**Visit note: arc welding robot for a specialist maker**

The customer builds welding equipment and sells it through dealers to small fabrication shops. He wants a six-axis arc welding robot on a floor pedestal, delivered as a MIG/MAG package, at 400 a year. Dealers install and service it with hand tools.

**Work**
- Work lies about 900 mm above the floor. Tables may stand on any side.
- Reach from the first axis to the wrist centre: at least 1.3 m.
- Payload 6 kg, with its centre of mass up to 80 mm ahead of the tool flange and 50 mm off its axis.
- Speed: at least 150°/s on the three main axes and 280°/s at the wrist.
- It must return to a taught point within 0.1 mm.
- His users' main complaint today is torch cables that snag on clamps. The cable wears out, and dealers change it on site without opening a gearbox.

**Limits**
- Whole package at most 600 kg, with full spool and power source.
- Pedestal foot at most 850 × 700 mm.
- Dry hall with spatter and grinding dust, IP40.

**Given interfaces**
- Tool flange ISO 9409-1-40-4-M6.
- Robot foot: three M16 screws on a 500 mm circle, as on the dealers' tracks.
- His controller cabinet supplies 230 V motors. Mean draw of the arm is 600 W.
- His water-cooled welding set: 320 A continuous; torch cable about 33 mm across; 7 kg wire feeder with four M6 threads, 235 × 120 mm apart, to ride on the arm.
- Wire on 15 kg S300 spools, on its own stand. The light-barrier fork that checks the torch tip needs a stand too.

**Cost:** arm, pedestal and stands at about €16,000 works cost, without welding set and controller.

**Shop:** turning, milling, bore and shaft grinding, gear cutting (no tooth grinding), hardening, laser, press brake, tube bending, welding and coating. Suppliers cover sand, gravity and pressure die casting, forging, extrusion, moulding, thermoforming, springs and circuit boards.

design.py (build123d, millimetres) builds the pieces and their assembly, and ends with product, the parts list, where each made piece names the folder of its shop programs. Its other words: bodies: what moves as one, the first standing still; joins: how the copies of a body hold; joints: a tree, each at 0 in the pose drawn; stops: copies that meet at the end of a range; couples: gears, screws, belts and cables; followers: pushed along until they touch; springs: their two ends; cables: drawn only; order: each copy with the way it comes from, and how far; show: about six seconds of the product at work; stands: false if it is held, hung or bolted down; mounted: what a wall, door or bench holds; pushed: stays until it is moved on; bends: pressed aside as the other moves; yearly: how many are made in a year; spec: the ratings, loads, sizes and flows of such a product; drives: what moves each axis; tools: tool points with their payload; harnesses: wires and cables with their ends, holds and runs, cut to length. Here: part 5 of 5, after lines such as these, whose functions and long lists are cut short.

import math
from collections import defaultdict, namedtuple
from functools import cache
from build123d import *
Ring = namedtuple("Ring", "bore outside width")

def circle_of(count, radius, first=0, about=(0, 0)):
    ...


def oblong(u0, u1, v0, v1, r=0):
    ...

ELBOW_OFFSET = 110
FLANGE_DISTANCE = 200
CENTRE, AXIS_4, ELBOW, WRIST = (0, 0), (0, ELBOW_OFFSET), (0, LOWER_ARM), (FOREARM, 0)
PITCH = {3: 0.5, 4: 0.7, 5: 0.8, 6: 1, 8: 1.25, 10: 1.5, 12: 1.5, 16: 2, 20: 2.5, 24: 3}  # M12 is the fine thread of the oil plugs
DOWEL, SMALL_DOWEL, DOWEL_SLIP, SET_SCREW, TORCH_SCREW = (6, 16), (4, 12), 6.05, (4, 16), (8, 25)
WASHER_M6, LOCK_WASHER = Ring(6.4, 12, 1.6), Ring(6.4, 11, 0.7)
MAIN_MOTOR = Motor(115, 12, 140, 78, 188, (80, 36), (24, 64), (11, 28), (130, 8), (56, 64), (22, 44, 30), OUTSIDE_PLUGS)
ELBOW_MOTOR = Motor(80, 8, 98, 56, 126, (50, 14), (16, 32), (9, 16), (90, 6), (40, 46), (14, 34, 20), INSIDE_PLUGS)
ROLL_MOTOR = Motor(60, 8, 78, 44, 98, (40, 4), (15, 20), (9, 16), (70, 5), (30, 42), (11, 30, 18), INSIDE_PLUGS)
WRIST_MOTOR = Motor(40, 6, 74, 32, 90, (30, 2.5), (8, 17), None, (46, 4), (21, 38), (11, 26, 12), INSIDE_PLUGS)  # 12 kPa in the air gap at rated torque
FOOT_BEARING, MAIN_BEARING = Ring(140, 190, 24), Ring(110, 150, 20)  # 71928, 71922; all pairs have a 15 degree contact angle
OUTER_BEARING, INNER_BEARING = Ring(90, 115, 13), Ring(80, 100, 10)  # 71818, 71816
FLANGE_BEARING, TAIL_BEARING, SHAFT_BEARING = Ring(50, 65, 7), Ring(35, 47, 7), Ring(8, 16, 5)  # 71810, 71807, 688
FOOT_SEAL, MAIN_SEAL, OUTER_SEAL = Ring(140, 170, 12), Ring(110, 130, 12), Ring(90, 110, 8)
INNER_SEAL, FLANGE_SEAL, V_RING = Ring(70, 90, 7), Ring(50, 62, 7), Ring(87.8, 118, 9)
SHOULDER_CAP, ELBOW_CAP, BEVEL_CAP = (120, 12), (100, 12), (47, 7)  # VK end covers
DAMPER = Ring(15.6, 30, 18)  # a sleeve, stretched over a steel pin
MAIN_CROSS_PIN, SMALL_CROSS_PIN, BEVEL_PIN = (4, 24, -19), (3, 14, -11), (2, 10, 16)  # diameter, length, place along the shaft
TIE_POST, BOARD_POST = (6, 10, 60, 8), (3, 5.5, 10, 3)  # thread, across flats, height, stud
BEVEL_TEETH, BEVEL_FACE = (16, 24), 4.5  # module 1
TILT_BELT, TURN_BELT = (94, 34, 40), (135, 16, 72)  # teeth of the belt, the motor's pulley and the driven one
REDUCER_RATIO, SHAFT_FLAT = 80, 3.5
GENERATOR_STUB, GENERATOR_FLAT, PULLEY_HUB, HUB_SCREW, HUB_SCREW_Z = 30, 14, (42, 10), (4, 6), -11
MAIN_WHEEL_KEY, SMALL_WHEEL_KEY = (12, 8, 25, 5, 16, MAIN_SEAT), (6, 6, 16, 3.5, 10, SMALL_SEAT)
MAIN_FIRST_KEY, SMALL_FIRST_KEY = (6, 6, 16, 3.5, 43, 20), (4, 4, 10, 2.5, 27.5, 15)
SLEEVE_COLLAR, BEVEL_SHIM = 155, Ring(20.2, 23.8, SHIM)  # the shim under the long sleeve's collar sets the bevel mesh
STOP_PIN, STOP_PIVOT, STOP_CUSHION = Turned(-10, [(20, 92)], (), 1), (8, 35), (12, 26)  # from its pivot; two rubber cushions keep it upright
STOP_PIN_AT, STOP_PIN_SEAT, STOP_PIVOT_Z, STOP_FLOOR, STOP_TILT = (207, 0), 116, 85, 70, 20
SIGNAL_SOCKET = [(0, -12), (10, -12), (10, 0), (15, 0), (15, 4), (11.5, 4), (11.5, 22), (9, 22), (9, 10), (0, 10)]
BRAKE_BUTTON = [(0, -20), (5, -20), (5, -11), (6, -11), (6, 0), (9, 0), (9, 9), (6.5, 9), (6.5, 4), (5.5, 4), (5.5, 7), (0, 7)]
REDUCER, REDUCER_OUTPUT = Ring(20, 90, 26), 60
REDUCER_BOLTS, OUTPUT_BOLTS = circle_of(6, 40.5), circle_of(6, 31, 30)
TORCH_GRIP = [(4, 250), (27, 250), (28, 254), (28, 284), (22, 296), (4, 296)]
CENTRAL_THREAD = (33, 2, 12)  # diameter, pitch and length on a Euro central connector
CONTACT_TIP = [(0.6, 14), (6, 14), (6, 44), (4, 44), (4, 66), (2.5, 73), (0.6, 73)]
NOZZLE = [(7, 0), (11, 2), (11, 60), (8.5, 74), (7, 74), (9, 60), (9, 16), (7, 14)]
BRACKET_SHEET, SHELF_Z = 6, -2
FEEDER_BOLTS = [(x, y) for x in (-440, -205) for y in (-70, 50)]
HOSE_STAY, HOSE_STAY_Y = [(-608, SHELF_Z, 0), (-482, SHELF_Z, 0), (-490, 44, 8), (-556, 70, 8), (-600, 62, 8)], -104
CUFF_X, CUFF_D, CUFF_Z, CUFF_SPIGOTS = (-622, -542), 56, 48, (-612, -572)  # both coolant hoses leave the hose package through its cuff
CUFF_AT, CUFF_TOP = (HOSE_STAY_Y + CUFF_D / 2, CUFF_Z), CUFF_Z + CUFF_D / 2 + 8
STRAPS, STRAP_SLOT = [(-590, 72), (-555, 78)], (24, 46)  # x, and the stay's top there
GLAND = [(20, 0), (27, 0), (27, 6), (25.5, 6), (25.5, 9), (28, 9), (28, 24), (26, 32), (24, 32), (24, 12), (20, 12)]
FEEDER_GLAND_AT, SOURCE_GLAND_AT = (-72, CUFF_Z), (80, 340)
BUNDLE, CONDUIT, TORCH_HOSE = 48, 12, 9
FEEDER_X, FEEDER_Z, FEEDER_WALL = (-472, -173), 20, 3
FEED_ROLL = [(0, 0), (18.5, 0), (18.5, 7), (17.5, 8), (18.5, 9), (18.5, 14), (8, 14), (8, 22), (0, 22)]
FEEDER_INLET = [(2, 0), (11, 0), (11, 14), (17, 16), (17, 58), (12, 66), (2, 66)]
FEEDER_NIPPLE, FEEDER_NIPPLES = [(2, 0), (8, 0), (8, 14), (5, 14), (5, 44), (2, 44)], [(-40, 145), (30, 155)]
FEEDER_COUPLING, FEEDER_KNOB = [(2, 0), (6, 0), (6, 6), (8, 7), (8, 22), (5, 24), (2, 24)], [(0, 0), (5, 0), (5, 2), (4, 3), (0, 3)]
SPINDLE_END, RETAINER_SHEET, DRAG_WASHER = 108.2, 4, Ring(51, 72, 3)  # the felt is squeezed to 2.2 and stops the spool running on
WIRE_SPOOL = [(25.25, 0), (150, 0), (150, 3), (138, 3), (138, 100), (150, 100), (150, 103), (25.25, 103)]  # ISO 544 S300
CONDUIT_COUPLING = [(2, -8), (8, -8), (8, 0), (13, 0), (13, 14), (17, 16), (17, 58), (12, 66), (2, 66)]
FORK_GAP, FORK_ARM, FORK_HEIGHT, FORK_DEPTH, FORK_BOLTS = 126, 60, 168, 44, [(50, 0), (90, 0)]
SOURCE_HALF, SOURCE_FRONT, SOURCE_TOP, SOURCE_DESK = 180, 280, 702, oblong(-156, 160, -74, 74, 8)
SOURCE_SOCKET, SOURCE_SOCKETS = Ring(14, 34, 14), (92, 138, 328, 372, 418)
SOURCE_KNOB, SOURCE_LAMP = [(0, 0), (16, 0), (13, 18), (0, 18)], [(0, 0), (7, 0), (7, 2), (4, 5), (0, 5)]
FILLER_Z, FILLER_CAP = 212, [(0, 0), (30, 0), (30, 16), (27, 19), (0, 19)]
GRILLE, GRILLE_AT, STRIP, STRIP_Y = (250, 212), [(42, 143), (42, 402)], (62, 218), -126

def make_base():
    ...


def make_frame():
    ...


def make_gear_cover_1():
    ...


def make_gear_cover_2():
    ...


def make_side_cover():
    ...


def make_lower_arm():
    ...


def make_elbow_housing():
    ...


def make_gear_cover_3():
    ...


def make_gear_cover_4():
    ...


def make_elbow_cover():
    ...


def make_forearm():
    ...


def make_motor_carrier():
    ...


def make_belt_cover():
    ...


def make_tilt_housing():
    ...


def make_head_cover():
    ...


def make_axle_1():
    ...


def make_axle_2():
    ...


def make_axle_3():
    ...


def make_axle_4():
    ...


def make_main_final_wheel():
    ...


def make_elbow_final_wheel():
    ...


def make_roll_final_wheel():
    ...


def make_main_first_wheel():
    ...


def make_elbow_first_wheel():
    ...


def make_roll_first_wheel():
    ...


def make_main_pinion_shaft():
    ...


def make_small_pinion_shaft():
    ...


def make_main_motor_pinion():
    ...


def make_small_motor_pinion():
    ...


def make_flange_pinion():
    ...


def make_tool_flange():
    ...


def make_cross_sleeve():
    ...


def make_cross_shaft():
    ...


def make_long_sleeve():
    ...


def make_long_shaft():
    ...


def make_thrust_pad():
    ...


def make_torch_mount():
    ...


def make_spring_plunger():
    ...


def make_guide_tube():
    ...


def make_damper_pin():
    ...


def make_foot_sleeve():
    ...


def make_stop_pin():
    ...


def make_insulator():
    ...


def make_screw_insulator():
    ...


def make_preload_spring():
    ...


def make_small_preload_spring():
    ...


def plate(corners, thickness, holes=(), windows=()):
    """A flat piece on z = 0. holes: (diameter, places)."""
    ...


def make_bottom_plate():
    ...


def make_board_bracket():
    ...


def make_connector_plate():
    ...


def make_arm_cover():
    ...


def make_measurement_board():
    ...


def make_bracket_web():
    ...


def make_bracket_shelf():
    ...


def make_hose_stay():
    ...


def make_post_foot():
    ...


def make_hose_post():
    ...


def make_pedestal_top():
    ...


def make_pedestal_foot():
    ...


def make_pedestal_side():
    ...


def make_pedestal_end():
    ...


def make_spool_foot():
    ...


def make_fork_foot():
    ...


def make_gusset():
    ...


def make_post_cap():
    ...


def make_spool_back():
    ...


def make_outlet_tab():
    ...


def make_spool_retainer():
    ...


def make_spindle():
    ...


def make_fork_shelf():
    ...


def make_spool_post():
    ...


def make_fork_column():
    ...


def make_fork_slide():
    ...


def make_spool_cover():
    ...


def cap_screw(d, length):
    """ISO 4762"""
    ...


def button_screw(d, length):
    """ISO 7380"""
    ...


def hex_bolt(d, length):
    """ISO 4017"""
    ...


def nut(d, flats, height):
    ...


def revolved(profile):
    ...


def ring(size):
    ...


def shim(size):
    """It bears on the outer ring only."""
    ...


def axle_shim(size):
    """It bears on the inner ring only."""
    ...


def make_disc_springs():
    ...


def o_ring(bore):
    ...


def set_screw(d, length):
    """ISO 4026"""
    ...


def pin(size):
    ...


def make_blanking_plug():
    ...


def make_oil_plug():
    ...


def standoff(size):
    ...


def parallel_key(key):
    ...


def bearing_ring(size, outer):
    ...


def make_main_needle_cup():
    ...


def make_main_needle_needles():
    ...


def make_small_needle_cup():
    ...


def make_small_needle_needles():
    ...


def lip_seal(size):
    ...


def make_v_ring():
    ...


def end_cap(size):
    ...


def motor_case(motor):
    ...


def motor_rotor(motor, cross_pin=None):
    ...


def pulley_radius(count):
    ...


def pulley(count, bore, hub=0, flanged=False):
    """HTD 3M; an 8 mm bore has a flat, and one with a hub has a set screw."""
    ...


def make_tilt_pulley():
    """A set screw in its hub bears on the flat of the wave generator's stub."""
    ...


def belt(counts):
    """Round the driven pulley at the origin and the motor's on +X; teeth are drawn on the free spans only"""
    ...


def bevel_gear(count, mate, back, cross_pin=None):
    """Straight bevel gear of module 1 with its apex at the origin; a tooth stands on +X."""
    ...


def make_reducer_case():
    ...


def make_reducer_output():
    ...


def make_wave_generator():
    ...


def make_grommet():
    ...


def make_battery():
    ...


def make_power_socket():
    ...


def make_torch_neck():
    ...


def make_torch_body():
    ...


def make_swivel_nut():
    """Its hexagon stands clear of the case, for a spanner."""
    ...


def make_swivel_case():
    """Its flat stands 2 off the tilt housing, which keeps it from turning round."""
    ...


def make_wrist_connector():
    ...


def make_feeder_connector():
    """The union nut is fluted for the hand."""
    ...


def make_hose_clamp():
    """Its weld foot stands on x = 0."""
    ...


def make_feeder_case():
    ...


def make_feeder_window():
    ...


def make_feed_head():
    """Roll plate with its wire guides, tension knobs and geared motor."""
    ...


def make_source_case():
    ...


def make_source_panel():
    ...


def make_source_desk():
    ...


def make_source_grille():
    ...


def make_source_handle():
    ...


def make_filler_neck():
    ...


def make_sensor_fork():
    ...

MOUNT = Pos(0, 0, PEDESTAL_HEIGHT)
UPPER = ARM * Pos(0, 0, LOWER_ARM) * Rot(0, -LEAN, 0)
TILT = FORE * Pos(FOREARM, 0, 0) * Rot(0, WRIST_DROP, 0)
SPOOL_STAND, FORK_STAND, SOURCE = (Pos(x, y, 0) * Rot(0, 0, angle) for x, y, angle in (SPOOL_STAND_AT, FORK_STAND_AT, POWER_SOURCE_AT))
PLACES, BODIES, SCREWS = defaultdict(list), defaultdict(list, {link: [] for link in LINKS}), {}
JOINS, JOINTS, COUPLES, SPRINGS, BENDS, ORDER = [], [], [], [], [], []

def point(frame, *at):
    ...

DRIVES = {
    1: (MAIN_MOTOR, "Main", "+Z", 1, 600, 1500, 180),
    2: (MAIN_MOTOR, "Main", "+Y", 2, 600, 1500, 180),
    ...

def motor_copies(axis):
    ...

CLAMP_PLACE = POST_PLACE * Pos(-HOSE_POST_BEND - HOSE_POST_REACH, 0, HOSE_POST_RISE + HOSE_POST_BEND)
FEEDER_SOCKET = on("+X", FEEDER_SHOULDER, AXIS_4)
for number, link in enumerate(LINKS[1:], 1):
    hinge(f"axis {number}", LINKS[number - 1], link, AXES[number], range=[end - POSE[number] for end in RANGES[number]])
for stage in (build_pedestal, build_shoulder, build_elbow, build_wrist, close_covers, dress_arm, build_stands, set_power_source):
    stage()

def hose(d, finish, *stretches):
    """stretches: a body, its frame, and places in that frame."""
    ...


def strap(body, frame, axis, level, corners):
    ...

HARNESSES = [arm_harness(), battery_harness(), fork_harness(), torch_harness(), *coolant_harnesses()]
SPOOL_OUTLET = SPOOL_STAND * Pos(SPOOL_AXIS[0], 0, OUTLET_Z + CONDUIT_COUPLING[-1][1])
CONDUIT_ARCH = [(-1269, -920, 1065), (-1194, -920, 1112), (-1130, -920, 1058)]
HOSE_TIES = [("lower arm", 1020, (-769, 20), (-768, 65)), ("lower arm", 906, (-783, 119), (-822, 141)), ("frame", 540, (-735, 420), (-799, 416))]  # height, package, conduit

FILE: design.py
# The hose package, with its cuff and two coolant tails, and the wire conduit are bought. Their loop swings out to the left, so that
# 2.2 m hang between feeder and clamp, enough for the arm's full reach
CABLES = [
    hose(
        BUNDLE, "black rubber",
        ("elbow", UPPER, (FEEDER_X[0] - GLAND[-1][1], *FEEDER_GLAND_AT), (FEEDER_X[0] - 34, *FEEDER_GLAND_AT), (CUFF_X[1], *CUFF_AT), (CUFF_X[0] + 12, *CUFF_AT), (-642, -75, 44), (-722, -50, -35)),
        ("lower arm", MOUNT, (-769, 20, 1020), (-780, 190, 827)),
        ("frame", MOUNT, (-735, 420, 540)),
        ("base", MOUNT, (-669, 520, 323), (-609, 500, 188), (-564, 385, 104), (-540, 235, 111), (-520, 130, 201), (-494, 60, 311)),
        ("base", CLAMP_PLACE, (-32, 22, 0), (-32, -22, 0)),
        ("base", Location(), (-468, -170, 905), (-497, -195, 750), (-535, -205, 480), (-640, -235, 315), (-860, -330, 300)),
        ("base", SOURCE, (-390, 130, 330), (-340, *SOURCE_GLAND_AT), (-SOURCE_FRONT - GLAND[-1][1], *SOURCE_GLAND_AT)),
    ),
    hose(
        CONDUIT, "black rubber",
        ("elbow", UPPER, (FEEDER_X[0] - 66, 0, ELBOW_OFFSET - 8), (-570, 0, ELBOW_OFFSET - 10), (-640, -10, 30)),
        ("lower arm", MOUNT, (-748, 48, 1054), (-824, 146, 898), (-837, 270, 739)),
        ("frame", MOUNT, (-795, 425, 527)),
        ("base", Location(), (-683, 560, 921), (-583, 560, 716), (-572, 480, 564), (-676, 120, 236), (-1020, -380, 200), (-1075, -700, 240), (-1150, -850, 280), (-1235, -900, 363), (-1302, -900, 553), (-1318, -910, 852), *CONDUIT_ARCH),
        ("base", SPOOL_OUTLET, (0, 0, 25), (0, 0, 0)),
    ),
    hose(8, "#2a3cc0 plastic", ("elbow", UPPER, (FEEDER_X[0] - 44, *FEEDER_NIPPLES[0]), (-545, -40, 142), (-612, -44, 116), (-656, -50, 123), (-656, -60, 163), (-620, -68, 196), (-600, -72, 158), (CUFF_SPIGOTS[0], CUFF_AT[0], CUFF_TOP + 16), (CUFF_SPIGOTS[0], CUFF_AT[0], CUFF_TOP))),
    hose(8, "#c02030 plastic", ("elbow", UPPER, (FEEDER_X[0] - 44, *FEEDER_NIPPLES[1]), (-540, 28, 152), (-566, -28, 134), (CUFF_SPIGOTS[1], CUFF_AT[0], CUFF_TOP + 16), (CUFF_SPIGOTS[1], CUFF_AT[0], CUFF_TOP))),
    hose(CONDUIT + 6, "black plastic", ("base", Location(), *CONDUIT_ARCH), ("base", SPOOL_OUTLET, (0, 0, 25), (0, 0, 0))),  # kink guard
    hose(CUFF_D, "black rubber", ("elbow", UPPER, *((x, *CUFF_AT) for x in CUFF_X))),
    *(hose(14, "black rubber", ("elbow", UPPER, (x, *CUFF_AT), (x, CUFF_AT[0], CUFF_TOP))) for x in CUFF_SPIGOTS),
    *(strap("elbow", UPPER, "X", x, [(*CUFF_AT, CUFF_D / 2 + 2), *((HOSE_STAY_Y - BRACKET_SHEET / 2, z, 5) for z in (top - 2, STRAP_SLOT[1] + 2))]) for x, top in STRAPS),
    *(strap(body, MOUNT, "Z", z, [(*thick, BUNDLE / 2 + 3), (*thin, CONDUIT / 2 + 3)]) for body, z, thick, thin in HOSE_TIES),
]


# ================================================================ the list of pieces
IRON, LIGHT, TOUGH, GEAR_STEEL = "ductile iron", "aluminium A356", "alloy steel 42CrMo4", "case-hardening steel 16MnCr5"
SHEET, PLATE = "steel DC01", "mild steel S235"
WHITE, BLACK, GRAPHITE, YELLOW, RUBBER = "#f1f1ee paint", "#151515 paint", "#3a393c paint", "#f0ec14 paint", "black rubber"
SERVOS = {
    "Main": "AC servomotor 230 V 1800 W 5.7 N m with oil-tight shaft, resolver and 24 V brake 9 N m",
    "Elbow": "AC servomotor 230 V 750 W 2.4 N m with oil-tight shaft, resolver and 24 V brake 3 N m",
    "Roll": "AC servomotor 230 V 400 W 1.27 N m with oil-tight shaft, resolver and 24 V brake 1.3 N m",
    "Wrist": "AC servomotor 230 V 100 W 0.32 N m with resolver and 24 V brake 0.32 N m",
}
STRAIN_WAVE = "strain wave reducer, flat hollow unit 20, 80 to 1, 34 N m, bore 21, with crossed roller bearing"
FEEDER, TORCH = "MIG/MAG feed unit for robots, 42 V 100 W", "water cooled robot MIG/MAG torch 400 A with collision sensor"
POWER_SOURCE, SWIVEL = "MIG/MAG inverter power source 400 A with water cooler", "rotary union for a MIG/MAG torch, 400 A, with ways for gas and coolant and two signal slip rings"


def made(name, material, finish):
    return {"folder": name.lower().replace(" ", "_"), "material": material, "finish": finish}


def bought(name, finish, grams, **more):
    return {"bought": name, "finish": finish, "grams": grams, **more}


def male(d, start, end, pitch=None):
    return {"male": True, "d": d, "pitch": pitch or PITCH[d], "from": [0, 0, start], "to": [0, 0, end]}


def tapped(d, places, start, end, pitch=None):
    return [{"male": False, "d": d, "pitch": pitch or PITCH[d], "from": [*at, start], "to": [*at, end]} for at in places]


def central_thread(place, outside):
    d, pitch, length = CENTRAL_THREAD
    return [{"male": outside, "d": d, "pitch": pitch, "from": point(place, 0, 0, 0), "to": point(place, 0, 0, length)}]


def motor_threads(motor):
    return tapped(motor.bolts[1], circle_of(4, motor.bolts[0] / 2, 45), 0, motor.flange)


MADE = {
    (IRON, WHITE): ["Base", "Frame", "Gear cover 1", "Gear cover 2", "Lower arm"],
    (LIGHT, WHITE): ["Side cover", "Elbow housing", "Gear cover 3", "Gear cover 4", "Elbow cover", "Forearm", "Belt cover", "Tilt housing"],
    ("aluminium 6061-T6", WHITE): ["Head cover"],
    (TOUGH, "steel"): ["Axle 1", "Axle 2", "Axle 3", "Axle 4", "Tool flange", "Cross sleeve", "Long sleeve"],
    (TOUGH, "zinc steel"): ["Stop pin", "Damper pin"],
    (GEAR_STEEL, "steel"): ["Main final wheel", "Elbow final wheel", "Roll final wheel", "Main first wheel", "Elbow first wheel", "Roll first wheel", "Main pinion shaft", "Small pinion shaft", "Main motor pinion", "Small motor pinion", "Flange pinion"],
    ("hardened shaft steel", "steel"): ["Cross shaft", "Long shaft"],
    ("phosphor bronze", "bronze"): ["Thrust pad", "Spring plunger"],
    ("spring steel", "steel"): ["Preload spring", "Small preload spring"],
    ("aluminium 6061-T6", "black anodised"): ["Torch mount", "Guide tube"],
    ("phenolic laminate", "#4a3420 plastic"): ["Insulator", "Screw insulator"],
    ("steel C45", "zinc steel"): ["Foot sleeve"],
    ("aluminium 6061-T6", "aluminium"): ["Spindle", "Motor carrier"],
    (SHEET, WHITE): ["Bottom plate", "Board bracket", "Connector plate", "Arm cover"],
    ("FR4", "green plastic"): ["Measurement board"],
    (PLATE, BLACK): ["Bracket web", "Bracket shelf", "Hose stay", "Spool foot", "Spool post", "Gusset", "Post cap", "Spool back", "Outlet tab", "Spool retainer", "Post foot", "Hose post"],
    (PLATE, GRAPHITE): ["Pedestal foot", "Pedestal side", "Pedestal end", "Pedestal top"],
    (PLATE, WHITE): ["Fork foot", "Fork column", "Fork slide", "Fork shelf"],
    ("ABS", "#1e1e24 plastic"): ["Spool cover"],
}
BOUGHT = {
    "Main motor": bought(SERVOS["Main"], WHITE, 6300),
    "Main motor rotor": bought(SERVOS["Main"], "steel", 1900),
    "Elbow motor": bought(SERVOS["Elbow"], BLACK, 2300),
    "Elbow motor rotor": bought(SERVOS["Elbow"], "steel", 650),
    "Roll motor": bought(SERVOS["Roll"], BLACK, 1200),
    "Roll motor rotor": bought(SERVOS["Roll"], "steel", 350),
    "Wrist motor": bought(SERVOS["Wrist"], BLACK, 500, threads=motor_threads(WRIST_MOTOR)),
    "Wrist motor rotor": bought(SERVOS["Wrist"], "steel", 150),
    "Foot bearing outer ring": bought("angular contact ball bearing 71928, 140 x 190 x 24, static 80 kN", "steel", 825, material="bearing steel"),
    "Foot bearing inner ring": bought("angular contact ball bearing 71928, 140 x 190 x 24, static 80 kN", "steel", 825, material="bearing steel"),
    "Main bearing outer ring": bought("angular contact ball bearing 71922, 110 x 150 x 20, static 58 kN", "steel", 430, material="bearing steel"),
    "Main bearing inner ring": bought("angular contact ball bearing 71922, 110 x 150 x 20, static 58 kN", "steel", 430, material="bearing steel"),
    "Outer bearing outer ring": bought("angular contact ball bearing 71818, 90 x 115 x 13, static 25 kN", "steel", 140, material="bearing steel"),
    "Outer bearing inner ring": bought("angular contact ball bearing 71818, 90 x 115 x 13, static 25 kN", "steel", 140, material="bearing steel"),
    "Inner bearing outer ring": bought("angular contact ball bearing 71816 2RS, 80 x 100 x 10, static 17 kN", "steel", 75, material="bearing steel"),
    "Inner bearing inner ring": bought("angular contact ball bearing 71816 2RS, 80 x 100 x 10, static 17 kN", "steel", 75, material="bearing steel"),
    "Flange bearing outer ring": bought("angular contact ball bearing 71810, 50 x 65 x 7, static 7.4 kN", "steel", 25, material="bearing steel"),
    "Flange bearing inner ring": bought("angular contact ball bearing 71810, 50 x 65 x 7, static 7.4 kN", "steel", 25, material="bearing steel"),
    "Tail bearing outer ring": bought("angular contact ball bearing 71807 2RS, 35 x 47 x 7, static 4.3 kN", "steel", 15, material="bearing steel"),
    "Tail bearing inner ring": bought("angular contact ball bearing 71807 2RS, 35 x 47 x 7, static 4.3 kN", "steel", 15, material="bearing steel"),
    "Shaft bearing outer ring": bought("ball bearing 688 2Z, 8 x 16 x 5", "steel", 2, material="bearing steel"),
    "Shaft bearing inner ring": bought("ball bearing 688 2Z, 8 x 16 x 5", "steel", 2, material="bearing steel"),
    "Main needle bearing outer ring": bought("drawn cup needle bearing HK1616, 16 x 22 x 16", "bright steel", 8.8, material="case-hardened sheet steel"),
    "Main needle bearing rollers": bought("drawn cup needle bearing HK1616, 16 x 22 x 16", "bright steel", 7.2, material="bearing steel 100Cr6 needles in a steel cage"),
    "Small needle bearing outer ring": bought("drawn cup needle bearing HK1210, 12 x 16 x 10", "bright steel", 2.5, material="case-hardened sheet steel"),
    "Small needle bearing rollers": bought("drawn cup needle bearing HK1210, 12 x 16 x 10", "bright steel", 2.1, material="bearing steel 100Cr6 needles in a steel cage"),
    "Foot seal": bought("rotary shaft seal 140 x 170 x 12, type A, nbr", RUBBER, 150, material="rubber NBR"),
    "Main seal": bought("rotary shaft seal 110 x 130 x 12, type A, nbr", RUBBER, 90, material="rubber NBR"),
    "Outer seal": bought("rotary shaft seal 90 x 110 x 8, type A, nbr", RUBBER, 55, material="rubber NBR"),
    "Inner seal": bought("rotary shaft seal 70 x 90 x 7, type A, nbr", RUBBER, 42, material="rubber NBR"),
    "Flange seal": bought("rotary shaft seal 50 x 62 x 7, type A, nbr", RUBBER, 16, material="rubber NBR"),
    "V-ring": bought("V-ring seal for a 90 shaft", RUBBER, 30, material="rubber NBR"),
    "Shoulder cap": bought("VK sealing end cover 120 x 12", WHITE, 130, material="rubber NBR"),
    "Elbow cap": bought("VK sealing end cover 100 x 12", WHITE, 95, material="rubber NBR"),
    "Bevel cap": bought("VK sealing end cover 47 x 7", WHITE, 18, material="rubber NBR"),
    "Damper": bought("polyurethane buffer sleeve 16 x 30 x 18, 90 Shore A", RUBBER, 11, material="TPU"),
    "Stop cushion": bought("rubber cord 12 x 26", RUBBER, 4, material="rubber NBR"),
    "Blanking plug": bought("blanking plug for a 9 hole", "white plastic", 0.4, material="LDPE"),
    "Disc springs": bought("ball bearing disc springs 114 x 90.5 x 1.25, pack of five", "blackened steel", 185, material="spring steel"),
    "Main cross pin": bought("coiled spring pin ISO 8748 4 x 24", "blackened steel", 2, material="spring steel"),
    "Small cross pin": bought("coiled spring pin ISO 8748 3 x 14", "blackened steel", 0.6, material="spring steel"),
    "Bevel cross pin": bought("coiled spring pin ISO 8748 2 x 10", "blackened steel", 0.2, material="spring steel"),
    "Toothed lock washer": bought("toothed lock washer DIN 6798 A 6.4", "zinc steel", 0.4, material="spring steel"),
    "Grommet": bought("rubber cable sleeve 14 x 24", RUBBER, 5, material="rubber NBR"),
    "Reducer case": bought(STRAIN_WAVE, "steel", 480, threads=tapped(4, REDUCER_BOLTS, REDUCER.width, REDUCER.width - 9)),
    "Reducer output": bought(STRAIN_WAVE, "steel", 290, threads=tapped(4, OUTPUT_BOLTS, 0, 9)),
    "Wave generator": bought(STRAIN_WAVE, "steel", 170),
    "Tilt motor pulley": bought("timing pulley HTD 3M, 34 teeth, 9 mm belt, D bore 8", "aluminium", 24, material="aluminium"),
    "Tilt pulley": bought("timing pulley HTD 3M, 40 teeth, 9 mm belt, with hub, bore 30", "aluminium", 30, material="aluminium", threads=[{**tapped(4, [CENTRE], 0, 0)[0], "from": [GENERATOR_STUB / 2, 0, HUB_SCREW_Z], "to": [PULLEY_HUB[0] / 2, 0, HUB_SCREW_Z]}]),
    "Turn motor pulley": bought("timing pulley HTD 3M, 16 teeth, 9 mm belt, D bore 8", "aluminium", 5, material="aluminium"),
    "Turn pulley": bought("timing pulley HTD 3M, 72 teeth, 9 mm belt, D bore 8", "aluminium", 112, material="aluminium", threads=[{**tapped(4, [CENTRE], 0, 0)[0], "from": [SHAFT_FLAT, 0, 0], "to": [pulley_radius(TURN_BELT[2]), 0, 0]}]),
    "Tilt belt": bought("timing belt HTD 3M, 3 mm pitch, 9 wide, 282 long", RUBBER, 6, material="rubber CR", flexible=True),
    "Turn belt": bought("timing belt HTD 3M, 3 mm pitch, 9 wide, 405 long", RUBBER, 9, material="rubber CR", flexible=True),
    "Bevel pinion": bought("hardened stock bevel gear, module 1, 16 teeth, bore 6", "steel", 8, material="steel"),
    "Bevel wheel": bought("hardened stock bevel gear, module 1, 24 teeth, bore 6", "steel", 16, material="steel"),
    "Main final wheel key": bought("parallel key DIN 6885 A 12 x 8 x 25", "steel", 17, material="steel"),
    "Small final wheel key": bought("parallel key DIN 6885 A 6 x 6 x 16", "steel", 4, material="steel"),
    "Main first wheel key": bought("parallel key DIN 6885 A 6 x 6 x 16, hardened", "steel", 4, material="steel"),
    "Small first wheel key": bought("parallel key DIN 6885 A 4 x 4 x 10", "steel", 1, material="steel"),
    "Oil plug": bought("screw plug M12 x 1.5 with captive nbr seal", "zinc steel", 14, threads=[male(12, 0, -12)]),
    "Tie post": bought("hexagon standoff M6 x 60, male-female", "zinc steel", 38, threads=[male(6, 0, -TIE_POST[3]), *tapped(6, [CENTRE], 60, 52)]),
    "Board post": bought("hexagon standoff M3 x 10, male-female", "brass", 2, threads=[male(3, 0, -BOARD_POST[3]), *tapped(3, [CENTRE], 10, 2)]),
    "Battery": bought("lithium battery pack 10.8 V 2.6 Ah with leads", "black plastic", 75),
    "Power socket": bought("heavy-duty bulkhead connector, size 16B, 40 crimp contacts, 500 V 16 A", "grey paint", 220),
    "Signal socket": bought("circular panel connector M23, 6 solder contacts", "nickel", 60, threads=[male(20, 0, -12, 1.5)]),
    "Brake release button": bought("guarded panel push button, momentary, changeover, break before make, 24 V 5 A", "black plastic", 9, threads=[male(12, 0, -11, 1)]),
    "Button nut": bought("panel nut M12 x 1", "nickel", 2, threads=tapped(12, [CENTRE], 0, 3, 1)),
    "Panel nut": bought("panel nut M20 x 1.5", "nickel", 6, threads=tapped(20, [CENTRE], 0, 3, 1.5)),
    "Feeder case": bought(FEEDER, "#2c2a30 paint", 3000, threads=tapped(6, FEEDER_BOLTS, FEEDER_Z, FEEDER_Z + 14) + central_thread(FEEDER_SOCKET, True)),
    "Feeder window": bought(FEEDER, "clear", 70),
    "Feed head": bought(FEEDER, "aluminium", 3500),
    "Feed roll": bought(FEEDER, "steel", 90),
    "Feeder inlet": bought(FEEDER, YELLOW, 60),
    "Feeder nipple": bought(FEEDER, "brass", 30),
    "Feeder coupling": bought(FEEDER, "#c02030 plastic", 12),
    "Feeder gland": bought(FEEDER, "black plastic", 25),
    "Feeder door knob": bought(FEEDER, "nickel", 1.8),
    "Torch body": bought(TORCH, "aluminium", 450, threads=[male(20, 137, 122, 1.5)]),
    "Torch grip": bought(TORCH, "black plastic", 350),
    "Torch neck": bought(TORCH, "nickel", 300),
    "Contact tip": bought(TORCH, "copper", 25),
    "Gas nozzle": bought(TORCH, "nickel", 70),
    "Swivel case": bought(SWIVEL, "black plastic", 150),
    "Wrist connector": bought(SWIVEL, "black plastic", 45),
    "Swivel nut": bought(SWIVEL, "brass", 90, threads=tapped(20, [CENTRE], 137, 122, 1.5)),
    "Feeder connector": bought("Euro central connector for a torch cable, 400 A, with two coolant tails", "black plastic", 260, threads=central_thread(Location(), False)),
    "Wire spool": bought("plastic spool S300 with 15 kg of 1.2 mm welding wire", "copper", 15700),
    "Conduit coupling": bought("quick coupling M16 for a wire conduit", YELLOW, 90, threads=[male(16, 0, -8)]),
    "Sensor fork": bought("light barrier fork for tool calibration, 24 V", "#d4d4d4 paint", 2200, threads=tapped(6, FORK_BOLTS, 0, 14)),
    "Source case": bought(POWER_SOURCE, "#5c5c66 paint", 54000),
    "Source panel": bought(POWER_SOURCE, YELLOW, 3500),
    "Source desk": bought(POWER_SOURCE, "#9c8a8a plastic", 400),
    "Source knob": bought(POWER_SOURCE, "black plastic", 20),
    "Source lamp": bought(POWER_SOURCE, "#e8a030 plastic", 3),
    "Source panel fastener": bought(POWER_SOURCE, "zinc steel", 1.1),
    "Source handle": bought(POWER_SOURCE, "#a8a8ae paint", 400),
    "Source filter": bought(POWER_SOURCE, "#0c0c10 plastic", 40),
    "Source grille": bought(POWER_SOURCE, "#8c888e plastic", 80),
    "Source strip": bought(POWER_SOURCE, YELLOW, 150),
    "Source socket": bought(POWER_SOURCE, "black plastic", 80),
    "Source gland": bought(POWER_SOURCE, "black plastic", 25),
    "Filler neck": bought(POWER_SOURCE, "white plastic", 60),
    "Filler cap": bought(POWER_SOURCE, "#d42a50 plastic", 20),
    "Dowel": {"bought": "ISO2338 6x16"},
    "Small dowel": {"bought": "ISO2338 4x12"},
    "Washer M16": {"bought": "ISO7089 M16"},
    "Nut M16": {"bought": "ISO4032 M16"},
    "Hose clamp": bought("steel pipe clamp 48 with weld foot", "bright steel", 160, material="mild steel S235"),
    "Foot shim": bought("laminated peel shim 140 x 148", "steel", 7, material="steel"),
    "Main shim": bought("laminated peel shim 110 x 118", "steel", 5, material="steel"),
    "Outer shim": bought("laminated peel shim 90 x 98", "steel", 5, material="steel"),
    "Flange shim": bought("laminated peel shim 60.5 x 65", "steel", 2, material="steel"),
    "Bevel shim": bought("laminated peel shim 20 x 24", "steel", 0.5, material="steel"),
    "Drag washer": bought("felt washer 51 x 72 x 3", "grey felt", 2, material="felt"),
    "Weld nut": bought("hexagon weld nut DIN 929 M8, unplated", "steel", 6, material="mild steel S235", threads=tapped(8, [CENTRE], 0, 6.5)),
    "Main O-ring": {"bought": "ORING 80x2.5"},
    "Elbow O-ring": {"bought": "ORING 50x2.5"},
    "Roll O-ring": {"bought": "ORING 40x2.5"},
    "Stop pivot": {"bought": "ISO2338 8x35"},
    "Washer M6": {"bought": "ISO7089 M6"},
    "Nut M6": {"bought": "ISO4032 M6"},
    "Torch set screw with thread lock": {"bought": "ISO4026 M8x25"},
    "Set screw with thread lock": {"bought": "ISO4026 M4x16"},
    "Short set screw with thread lock": {"bought": "ISO4026 M4x6"},
    **{name: {"bought": standard} for name, standard in SCREWS.items()},
}


def copies(name, piece):
    return [piece.moved(place) for place in PLACES[name]]


if __name__ == "__main__":
    assembly = Compound(children=[
        *copies("Base", make_base()),  # Base

        *copies("Frame", make_frame()),  # Frame
        *copies("Gear cover 1", make_gear_cover_1()),  # Gear cover 1
        *copies("Gear cover 2", make_gear_cover_2()),  # Gear cover 2
        *copies("Lower arm", make_lower_arm()),  # Lower arm
        *copies("Side cover", make_side_cover()),  # Side cover
        *copies("Elbow housing", make_elbow_housing()),  # Elbow housing
        *copies("Gear cover 3", make_gear_cover_3()),  # Gear cover 3
        *copies("Gear cover 4", make_gear_cover_4()),  # Gear cover 4
        *copies("Elbow cover", make_elbow_cover()),  # Elbow cover
        *copies("Forearm", make_forearm()),  # Forearm
        *copies("Motor carrier", make_motor_carrier()),  # Motor carrier
        *copies("Belt cover", make_belt_cover()),  # Belt cover
        *copies("Tilt housing", make_tilt_housing()),  # Tilt housing
        *copies("Head cover", make_head_cover()),  # Head cover
        *copies("Axle 1", make_axle_1()),  # Axle 1
        *copies("Axle 2", make_axle_2()),  # Axle 2
        *copies("Axle 3", make_axle_3()),  # Axle 3
        *copies("Axle 4", make_axle_4()),  # Axle 4
        *copies("Tool flange", make_tool_flange()),  # Tool flange
        *copies("Cross sleeve", make_cross_sleeve()),  # Cross sleeve
        *copies("Long sleeve", make_long_sleeve()),  # Long sleeve
        *copies("Main final wheel", make_main_final_wheel()),  # Main final wheel
        *copies("Elbow final wheel", make_elbow_final_wheel()),  # Elbow final wheel
        *copies("Roll final wheel", make_roll_final_wheel()),  # Roll final wheel
        *copies("Main first wheel", make_main_first_wheel()),  # Main first wheel
        *copies("Elbow first wheel", make_elbow_first_wheel()),  # Elbow first wheel
        *copies("Roll first wheel", make_roll_first_wheel()),  # Roll first wheel
        *copies("Main pinion shaft", make_main_pinion_shaft()),  # Main pinion shaft
        *copies("Small pinion shaft", make_small_pinion_shaft()),  # Small pinion shaft
        *copies("Main motor pinion", make_main_motor_pinion()),  # Main motor pinion
        *copies("Small motor pinion", make_small_motor_pinion()),  # Small motor pinion
        *copies("Flange pinion", make_flange_pinion()),  # Flange pinion
        *copies("Cross shaft", make_cross_shaft()),  # Cross shaft
        *copies("Long shaft", make_long_shaft()),  # Long shaft
        *copies("Thrust pad", make_thrust_pad()),  # Thrust pad
        *copies("Spring plunger", make_spring_plunger()),  # Spring plunger
        *copies("Preload spring", make_preload_spring()),  # Preload spring
        *copies("Small preload spring", make_small_preload_spring()),  # Small preload spring
        *copies("Torch mount", make_torch_mount()),  # Torch mount
        *copies("Insulator", make_insulator()),  # Insulator
        *copies("Screw insulator", make_screw_insulator()),  # Screw insulator
        *copies("Guide tube", make_guide_tube()),  # Guide tube
        *copies("Damper pin", make_damper_pin()),  # Damper pin
        *copies("Foot sleeve", make_foot_sleeve()),  # Foot sleeve
        *copies("Stop pin", make_stop_pin()),  # Stop pin
        *copies("Spindle", make_spindle()),  # Spindle
        *copies("Bottom plate", make_bottom_plate()),  # Bottom plate
        *copies("Board bracket", make_board_bracket()),  # Board bracket
        *copies("Connector plate", make_connector_plate()),  # Connector plate
        *copies("Arm cover", make_arm_cover()),  # Arm cover
        *copies("Measurement board", make_measurement_board()),  # Measurement board
        *copies("Bracket web", make_bracket_web()),  # Bracket web
        *copies("Bracket shelf", make_bracket_shelf()),  # Bracket shelf
        *copies("Hose stay", make_hose_stay()),  # Hose stay
        *copies("Spool foot", make_spool_foot()),  # Spool foot
        *copies("Spool post", make_spool_post()),  # Spool post
        *copies("Gusset", make_gusset()),  # Gusset
        *copies("Post cap", make_post_cap()),  # Post cap
        *copies("Spool back", make_spool_back()),  # Spool back
        *copies("Outlet tab", make_outlet_tab()),  # Outlet tab
        *copies("Spool retainer", make_spool_retainer()),  # Spool retainer
        *copies("Pedestal foot", make_pedestal_foot()),  # Pedestal foot
        *copies("Pedestal side", make_pedestal_side()),  # Pedestal side
        *copies("Pedestal end", make_pedestal_end()),  # Pedestal end
        *copies("Pedestal top", make_pedestal_top()),  # Pedestal top
        *copies("Fork foot", make_fork_foot()),  # Fork foot
        *copies("Fork column", make_fork_column()),  # Fork column
        *copies("Fork slide", make_fork_slide()),  # Fork slide
        *copies("Fork shelf", make_fork_shelf()),  # Fork shelf
        *copies("Spool cover", make_spool_cover()),  # Spool cover
        *copies("Post foot", make_post_foot()),  # Post foot
        *copies("Hose post", make_hose_post()),  # Hose post
        *copies("Main motor", motor_case(MAIN_MOTOR)),  # Main motor
        *copies("Main motor rotor", motor_rotor(MAIN_MOTOR, MAIN_CROSS_PIN)),  # Main motor rotor
        *copies("Elbow motor", motor_case(ELBOW_MOTOR)),  # Elbow motor
        *copies("Elbow motor rotor", motor_rotor(ELBOW_MOTOR, SMALL_CROSS_PIN)),  # Elbow motor rotor
        *copies("Roll motor", motor_case(ROLL_MOTOR)),  # Roll motor
        *copies("Roll motor rotor", motor_rotor(ROLL_MOTOR, SMALL_CROSS_PIN)),  # Roll motor rotor
        *copies("Wrist motor", motor_case(WRIST_MOTOR)),  # Wrist motor
        *copies("Wrist motor rotor", motor_rotor(WRIST_MOTOR)),  # Wrist motor rotor
        *copies("Foot bearing outer ring", bearing_ring(FOOT_BEARING, True)),  # Foot bearing outer ring
        *copies("Foot bearing inner ring", bearing_ring(FOOT_BEARING, False)),  # Foot bearing inner ring
        *copies("Main bearing outer ring", bearing_ring(MAIN_BEARING, True)),  # Main bearing outer ring
        *copies("Main bearing inner ring", bearing_ring(MAIN_BEARING, False)),  # Main bearing inner ring
        *copies("Outer bearing outer ring", bearing_ring(OUTER_BEARING, True)),  # Outer bearing outer ring
        *copies("Outer bearing inner ring", bearing_ring(OUTER_BEARING, False)),  # Outer bearing inner ring
        *copies("Inner bearing outer ring", bearing_ring(INNER_BEARING, True)),  # Inner bearing outer ring
        *copies("Inner bearing inner ring", bearing_ring(INNER_BEARING, False)),  # Inner bearing inner ring
        *copies("Flange bearing outer ring", bearing_ring(FLANGE_BEARING, True)),  # Flange bearing outer ring
        *copies("Flange bearing inner ring", bearing_ring(FLANGE_BEARING, False)),  # Flange bearing inner ring
        *copies("Tail bearing outer ring", bearing_ring(TAIL_BEARING, True)),  # Tail bearing outer ring
        *copies("Tail bearing inner ring", bearing_ring(TAIL_BEARING, False)),  # Tail bearing inner ring
        *copies("Shaft bearing outer ring", bearing_ring(SHAFT_BEARING, True)),  # Shaft bearing outer ring
        *copies("Shaft bearing inner ring", bearing_ring(SHAFT_BEARING, False)),  # Shaft bearing inner ring
        *copies("Main needle bearing outer ring", make_main_needle_cup()),  # Main needle bearing outer ring
        *copies("Main needle bearing rollers", make_main_needle_needles()),  # Main needle bearing rollers
        *copies("Small needle bearing outer ring", make_small_needle_cup()),  # Small needle bearing outer ring
        *copies("Small needle bearing rollers", make_small_needle_needles()),  # Small needle bearing rollers
        *copies("Foot seal", lip_seal(FOOT_SEAL)),  # Foot seal
        *copies("Main seal", lip_seal(MAIN_SEAL)),  # Main seal
        *copies("Outer seal", lip_seal(OUTER_SEAL)),  # Outer seal
        *copies("Inner seal", lip_seal(INNER_SEAL)),  # Inner seal
        *copies("Flange seal", lip_seal(FLANGE_SEAL)),  # Flange seal
        *copies("V-ring", make_v_ring()),  # V-ring
        *copies("Shoulder cap", end_cap(SHOULDER_CAP)),  # Shoulder cap
        *copies("Elbow cap", end_cap(ELBOW_CAP)),  # Elbow cap
        *copies("Bevel cap", end_cap(BEVEL_CAP)),  # Bevel cap
        *copies("Damper", ring(DAMPER)),  # Damper
        *copies("Stop cushion", pin(STOP_CUSHION)),  # Stop cushion
        *copies("Stop pivot", pin(STOP_PIVOT)),  # Stop pivot
        *copies("Blanking plug", make_blanking_plug()),  # Blanking plug
        *copies("Disc springs", make_disc_springs()),  # Disc springs
        *copies("Grommet", make_grommet()),  # Grommet
        *copies("Reducer case", make_reducer_case()),  # Reducer case
        *copies("Reducer output", make_reducer_output()),  # Reducer output
        *copies("Wave generator", make_wave_generator()),  # Wave generator
        *copies("Tilt motor pulley", pulley(TILT_BELT[1], 8, flanged=True)),  # Tilt motor pulley
        *copies("Tilt pulley", make_tilt_pulley()),  # Tilt pulley
        *copies("Turn motor pulley", pulley(TURN_BELT[1], 8, flanged=True)),  # Turn motor pulley
        *copies("Turn pulley", pulley(TURN_BELT[2], 8, 2)),  # Turn pulley
        *copies("Tilt belt", belt(TILT_BELT)),  # Tilt belt
        *copies("Turn belt", belt(TURN_BELT)),  # Turn belt
        *copies("Bevel pinion", bevel_gear(*BEVEL_TEETH, 19)),  # Bevel pinion
        *copies("Bevel wheel", bevel_gear(*BEVEL_TEETH[::-1], 22, BEVEL_PIN)),  # Bevel wheel
        *copies("Main final wheel key", parallel_key(MAIN_WHEEL_KEY)),  # Main final wheel key
        *copies("Small final wheel key", parallel_key(SMALL_WHEEL_KEY)),  # Small final wheel key
        *copies("Main first wheel key", parallel_key(MAIN_FIRST_KEY)),  # Main first wheel key
        *copies("Small first wheel key", parallel_key(SMALL_FIRST_KEY)),  # Small first wheel key
        *copies("Oil plug", make_oil_plug()),  # Oil plug
        *copies("Tie post", standoff(TIE_POST)),  # Tie post
        *copies("Board post", standoff(BOARD_POST)),  # Board post
        *copies("Battery", make_battery()),  # Battery
        *copies("Power socket", make_power_socket()),  # Power socket
        *copies("Signal socket", revolved(SIGNAL_SOCKET)),  # Signal socket
        *copies("Brake release button", revolved(BRAKE_BUTTON)),  # Brake release button
        *copies("Panel nut", nut(20, 24, 3)),  # Panel nut
        *copies("Button nut", nut(12, 15, 3)),  # Button nut
        *copies("Feeder case", make_feeder_case()),  # Feeder case
        *copies("Feeder window", make_feeder_window()),  # Feeder window
        *copies("Feed head", make_feed_head()),  # Feed head
        *copies("Feed roll", revolved(FEED_ROLL)),  # Feed roll
        *copies("Feeder inlet", revolved(FEEDER_INLET)),  # Feeder inlet
        *copies("Feeder nipple", revolved(FEEDER_NIPPLE)),  # Feeder nipple
        *copies("Feeder coupling", revolved(FEEDER_COUPLING)),  # Feeder coupling
        *copies("Feeder door knob", revolved(FEEDER_KNOB)),  # Feeder door knob
        *copies("Torch body", make_torch_body()),  # Torch body
        *copies("Torch grip", revolved(TORCH_GRIP)),  # Torch grip
        *copies("Torch neck", make_torch_neck()),  # Torch neck
        *copies("Contact tip", revolved(CONTACT_TIP)),  # Contact tip
        *copies("Gas nozzle", revolved(NOZZLE)),  # Gas nozzle
        *copies("Swivel case", make_swivel_case()),  # Swivel case
        *copies("Swivel nut", make_swivel_nut()),  # Swivel nut
        *copies("Feeder connector", make_feeder_connector()),  # Feeder connector
        *copies("Wrist connector", make_wrist_connector()),  # Wrist connector
        *copies("Feeder gland", revolved(GLAND)),  # Feeder gland
        *copies("Source gland", revolved(GLAND)),  # Source gland
        *copies("Wire spool", revolved(WIRE_SPOOL)),  # Wire spool
        *copies("Conduit coupling", revolved(CONDUIT_COUPLING)),  # Conduit coupling
        *copies("Sensor fork", make_sensor_fork()),  # Sensor fork
        *copies("Source case", make_source_case()),  # Source case
        *copies("Source panel", make_source_panel()),  # Source panel
        *copies("Source desk", make_source_desk()),  # Source desk
        *copies("Source lamp", revolved(SOURCE_LAMP)),  # Source lamp
        *copies("Source panel fastener", button_screw(5, 2)),  # Source panel fastener
        *copies("Source knob", revolved(SOURCE_KNOB)),  # Source knob
        *copies("Source handle", make_source_handle()),  # Source handle
        *copies("Source filter", plate(oblong(-GRILLE[0] / 2, GRILLE[0] / 2, -GRILLE[1] / 2, GRILLE[1] / 2, 4), 5)),  # Source filter
        *copies("Source grille", make_source_grille()),  # Source grille
        *copies("Source strip", plate(oblong(-STRIP[0] / 2, STRIP[0] / 2, -STRIP[1] / 2, STRIP[1] / 2, 4), 2)),  # Source strip
        *copies("Source socket", ring(SOURCE_SOCKET)),  # Source socket
        *copies("Filler neck", make_filler_neck()),  # Filler neck
        *copies("Filler cap", revolved(FILLER_CAP)),  # Filler cap
        *copies("Dowel", pin(DOWEL)),  # Dowel
        *copies("Small dowel", pin(SMALL_DOWEL)),  # Small dowel
        *copies("Main cross pin", pin(MAIN_CROSS_PIN)),  # Main cross pin
        *copies("Small cross pin", pin(SMALL_CROSS_PIN)),  # Small cross pin
        *copies("Bevel cross pin", pin(BEVEL_PIN)),  # Bevel cross pin
        *copies("Washer M16", ring(Ring(17, 30, 3))),  # Washer M16
        *copies("Nut M16", nut(16, 24, 14.8)),  # Nut M16
        *copies("Hose clamp", make_hose_clamp()),  # Hose clamp
        *copies("Foot shim", axle_shim(FOOT_BEARING)),  # Foot shim
        *copies("Main shim", axle_shim(MAIN_BEARING)),  # Main shim
        *copies("Outer shim", axle_shim(OUTER_BEARING)),  # Outer shim
        *copies("Flange shim", shim(FLANGE_BEARING)),  # Flange shim
        *copies("Bevel shim", ring(BEVEL_SHIM)),  # Bevel shim
        *copies("Drag washer", ring(DRAG_WASHER)),  # Drag washer
        *copies("Weld nut", nut(8, 14, 6.5)),  # Weld nut
        *copies("Main O-ring", o_ring(MAIN_MOTOR.nose[0])),  # Main O-ring
        *copies("Elbow O-ring", o_ring(ELBOW_MOTOR.nose[0])),  # Elbow O-ring
        *copies("Roll O-ring", o_ring(ROLL_MOTOR.nose[0])),  # Roll O-ring
        *copies("Washer M6", ring(WASHER_M6)),  # Washer M6
        *copies("Toothed lock washer", ring(LOCK_WASHER)),  # Toothed lock washer
        *copies("Nut M6", nut(6, 10, 5.2)),  # Nut M6
        *copies("Set screw with thread lock", set_screw(*SET_SCREW)),  # Set screw with thread lock
        *copies("Short set screw with thread lock", set_screw(*HUB_SCREW)),  # Short set screw with thread lock
        *copies("Torch set screw with thread lock", set_screw(*TORCH_SCREW)),  # Torch set screw with thread lock
        *copies("Button screw M3x6", button_screw(3, 6)),  # Button screw M3x6
        *copies("Button screw M5x10", button_screw(5, 10)),  # Button screw M5x10
        *copies("Button screw M6x8", button_screw(6, 8)),  # Button screw M6x8
        *copies("Cap screw M3x16", cap_screw(3, 16)),  # Cap screw M3x16
        *copies("Button screw M4x8 with thread lock", button_screw(4, 8)),  # Button screw M4x8 with thread lock
        *copies("Cap screw M4x12", cap_screw(4, 12)),  # Cap screw M4x12
        *copies("Cap screw M4x45", cap_screw(4, 45)),  # Cap screw M4x45
        *copies("Cap screw M5x20", cap_screw(5, 20)),  # Cap screw M5x20
        *copies("Cap screw M5x20 with thread lock", cap_screw(5, 20)),  # Cap screw M5x20 with thread lock
        *copies("Cap screw M6x20", cap_screw(6, 20)),  # Cap screw M6x20
        *copies("Cap screw M6x45 with thread lock", cap_screw(6, 45)),  # Cap screw M6x45 with thread lock
        *copies("Cap screw M8x16 with thread lock", cap_screw(8, 16)),  # Cap screw M8x16 with thread lock
        *copies("Cap screw M8x20", cap_screw(8, 20)),  # Cap screw M8x20
        *copies("Cap screw M8x20 with thread lock", cap_screw(8, 20)),  # Cap screw M8x20 with thread lock
        *copies("Cap screw M8x25", cap_screw(8, 25)),  # Cap screw M8x25
        *copies("Cap screw M10x35", cap_screw(10, 35)),  # Cap screw M10x35
        *copies("Hexagon screw M8x16", hex_bolt(8, 16)),  # Hexagon screw M8x16
        *copies("Hexagon screw M16x80", hex_bolt(16, 80)),  # Hexagon screw M16x80
    ])

product = {
    "name": "Six-axis arc welding robot arm",
    "yearly": 400,
    "pieces": {**{name: made(name, *kind) for kind, names in MADE.items() for name in names}, **BOUGHT},
    "bodies": dict(BODIES),
    "joins": JOINS,
    "joints": JOINTS,
    "couples": COUPLES,
    "drives": [
        {"joint": f"axis {axis}", "by": motor_copies(axis), "rated": rated, "peak": peak, "speed": speed, "brake": True, **({"with": "axis 5"} if axis == 6 else {})}
        for axis, (*_, rated, peak, speed) in DRIVES.items()
    ],
    "tools": [{"on": "Tool flange-1", "at": point(TILT, FLANGE_DISTANCE, 0, 0), "payload_kg": 6}],
    "followers": [{"joint": "stop pin", "between": ["Stop pin-1", "Gear cover 1-1"], "pushed": True}],
    "stops": [{"joint": "stop pin", "at": side * STOP_TILT, "between": ["Stop pin-1", "Base-1"]} for side in (-1, 1)],
    "bends": BENDS,
    "springs": SPRINGS,
    "harnesses": HARNESSES,
    "cables": CABLES,
    "order": ORDER,
    "show": [
        {"move": {"axis 1": -22, "axis 2": 34, "axis 3": -8, "axis 4": 30, "axis 5": -5, "axis 6": -30}, "seconds": 1.4},
        {"move": {"axis 1": 0, "axis 2": 28, "axis 3": 0, "axis 4": 0, "axis 5": -8, "axis 6": 0}, "seconds": 1.1, "steady": True},
        {"move": {"axis 1": 22, "axis 2": 34, "axis 3": -8, "axis 4": -30, "axis 5": -5, "axis 6": 30}, "seconds": 1.1, "steady": True},
        {"move": {"axis 1": 12, "axis 2": 14, "axis 3": -6, "axis 4": -50, "axis 5": -80, "axis 6": 150}, "seconds": 1},
        {"move": {"axis 1": -6, "axis 2": 6, "axis 3": -22, "axis 4": 20, "axis 5": 52, "axis 6": -60}, "seconds": 1.1},
        {"move": {f"axis {axis}": 0 for axis in DRIVES}, "seconds": 0.8},
    ],
    "stands": False,
    "mounted": ["Pedestal foot-1", "Spool foot-1", "Fork foot-1"],  # the floor anchors are the user's; the power source stands free
    # 250 kg for the arm; the other 285 kg are an estimate for pedestal, stands, wire and welding equipment.
    "spec": {"grams": 535000, "volts": 230, "watts": 600, "ip": 40, "mates": [["Tool flange-1", "PCD 40"]]},
}
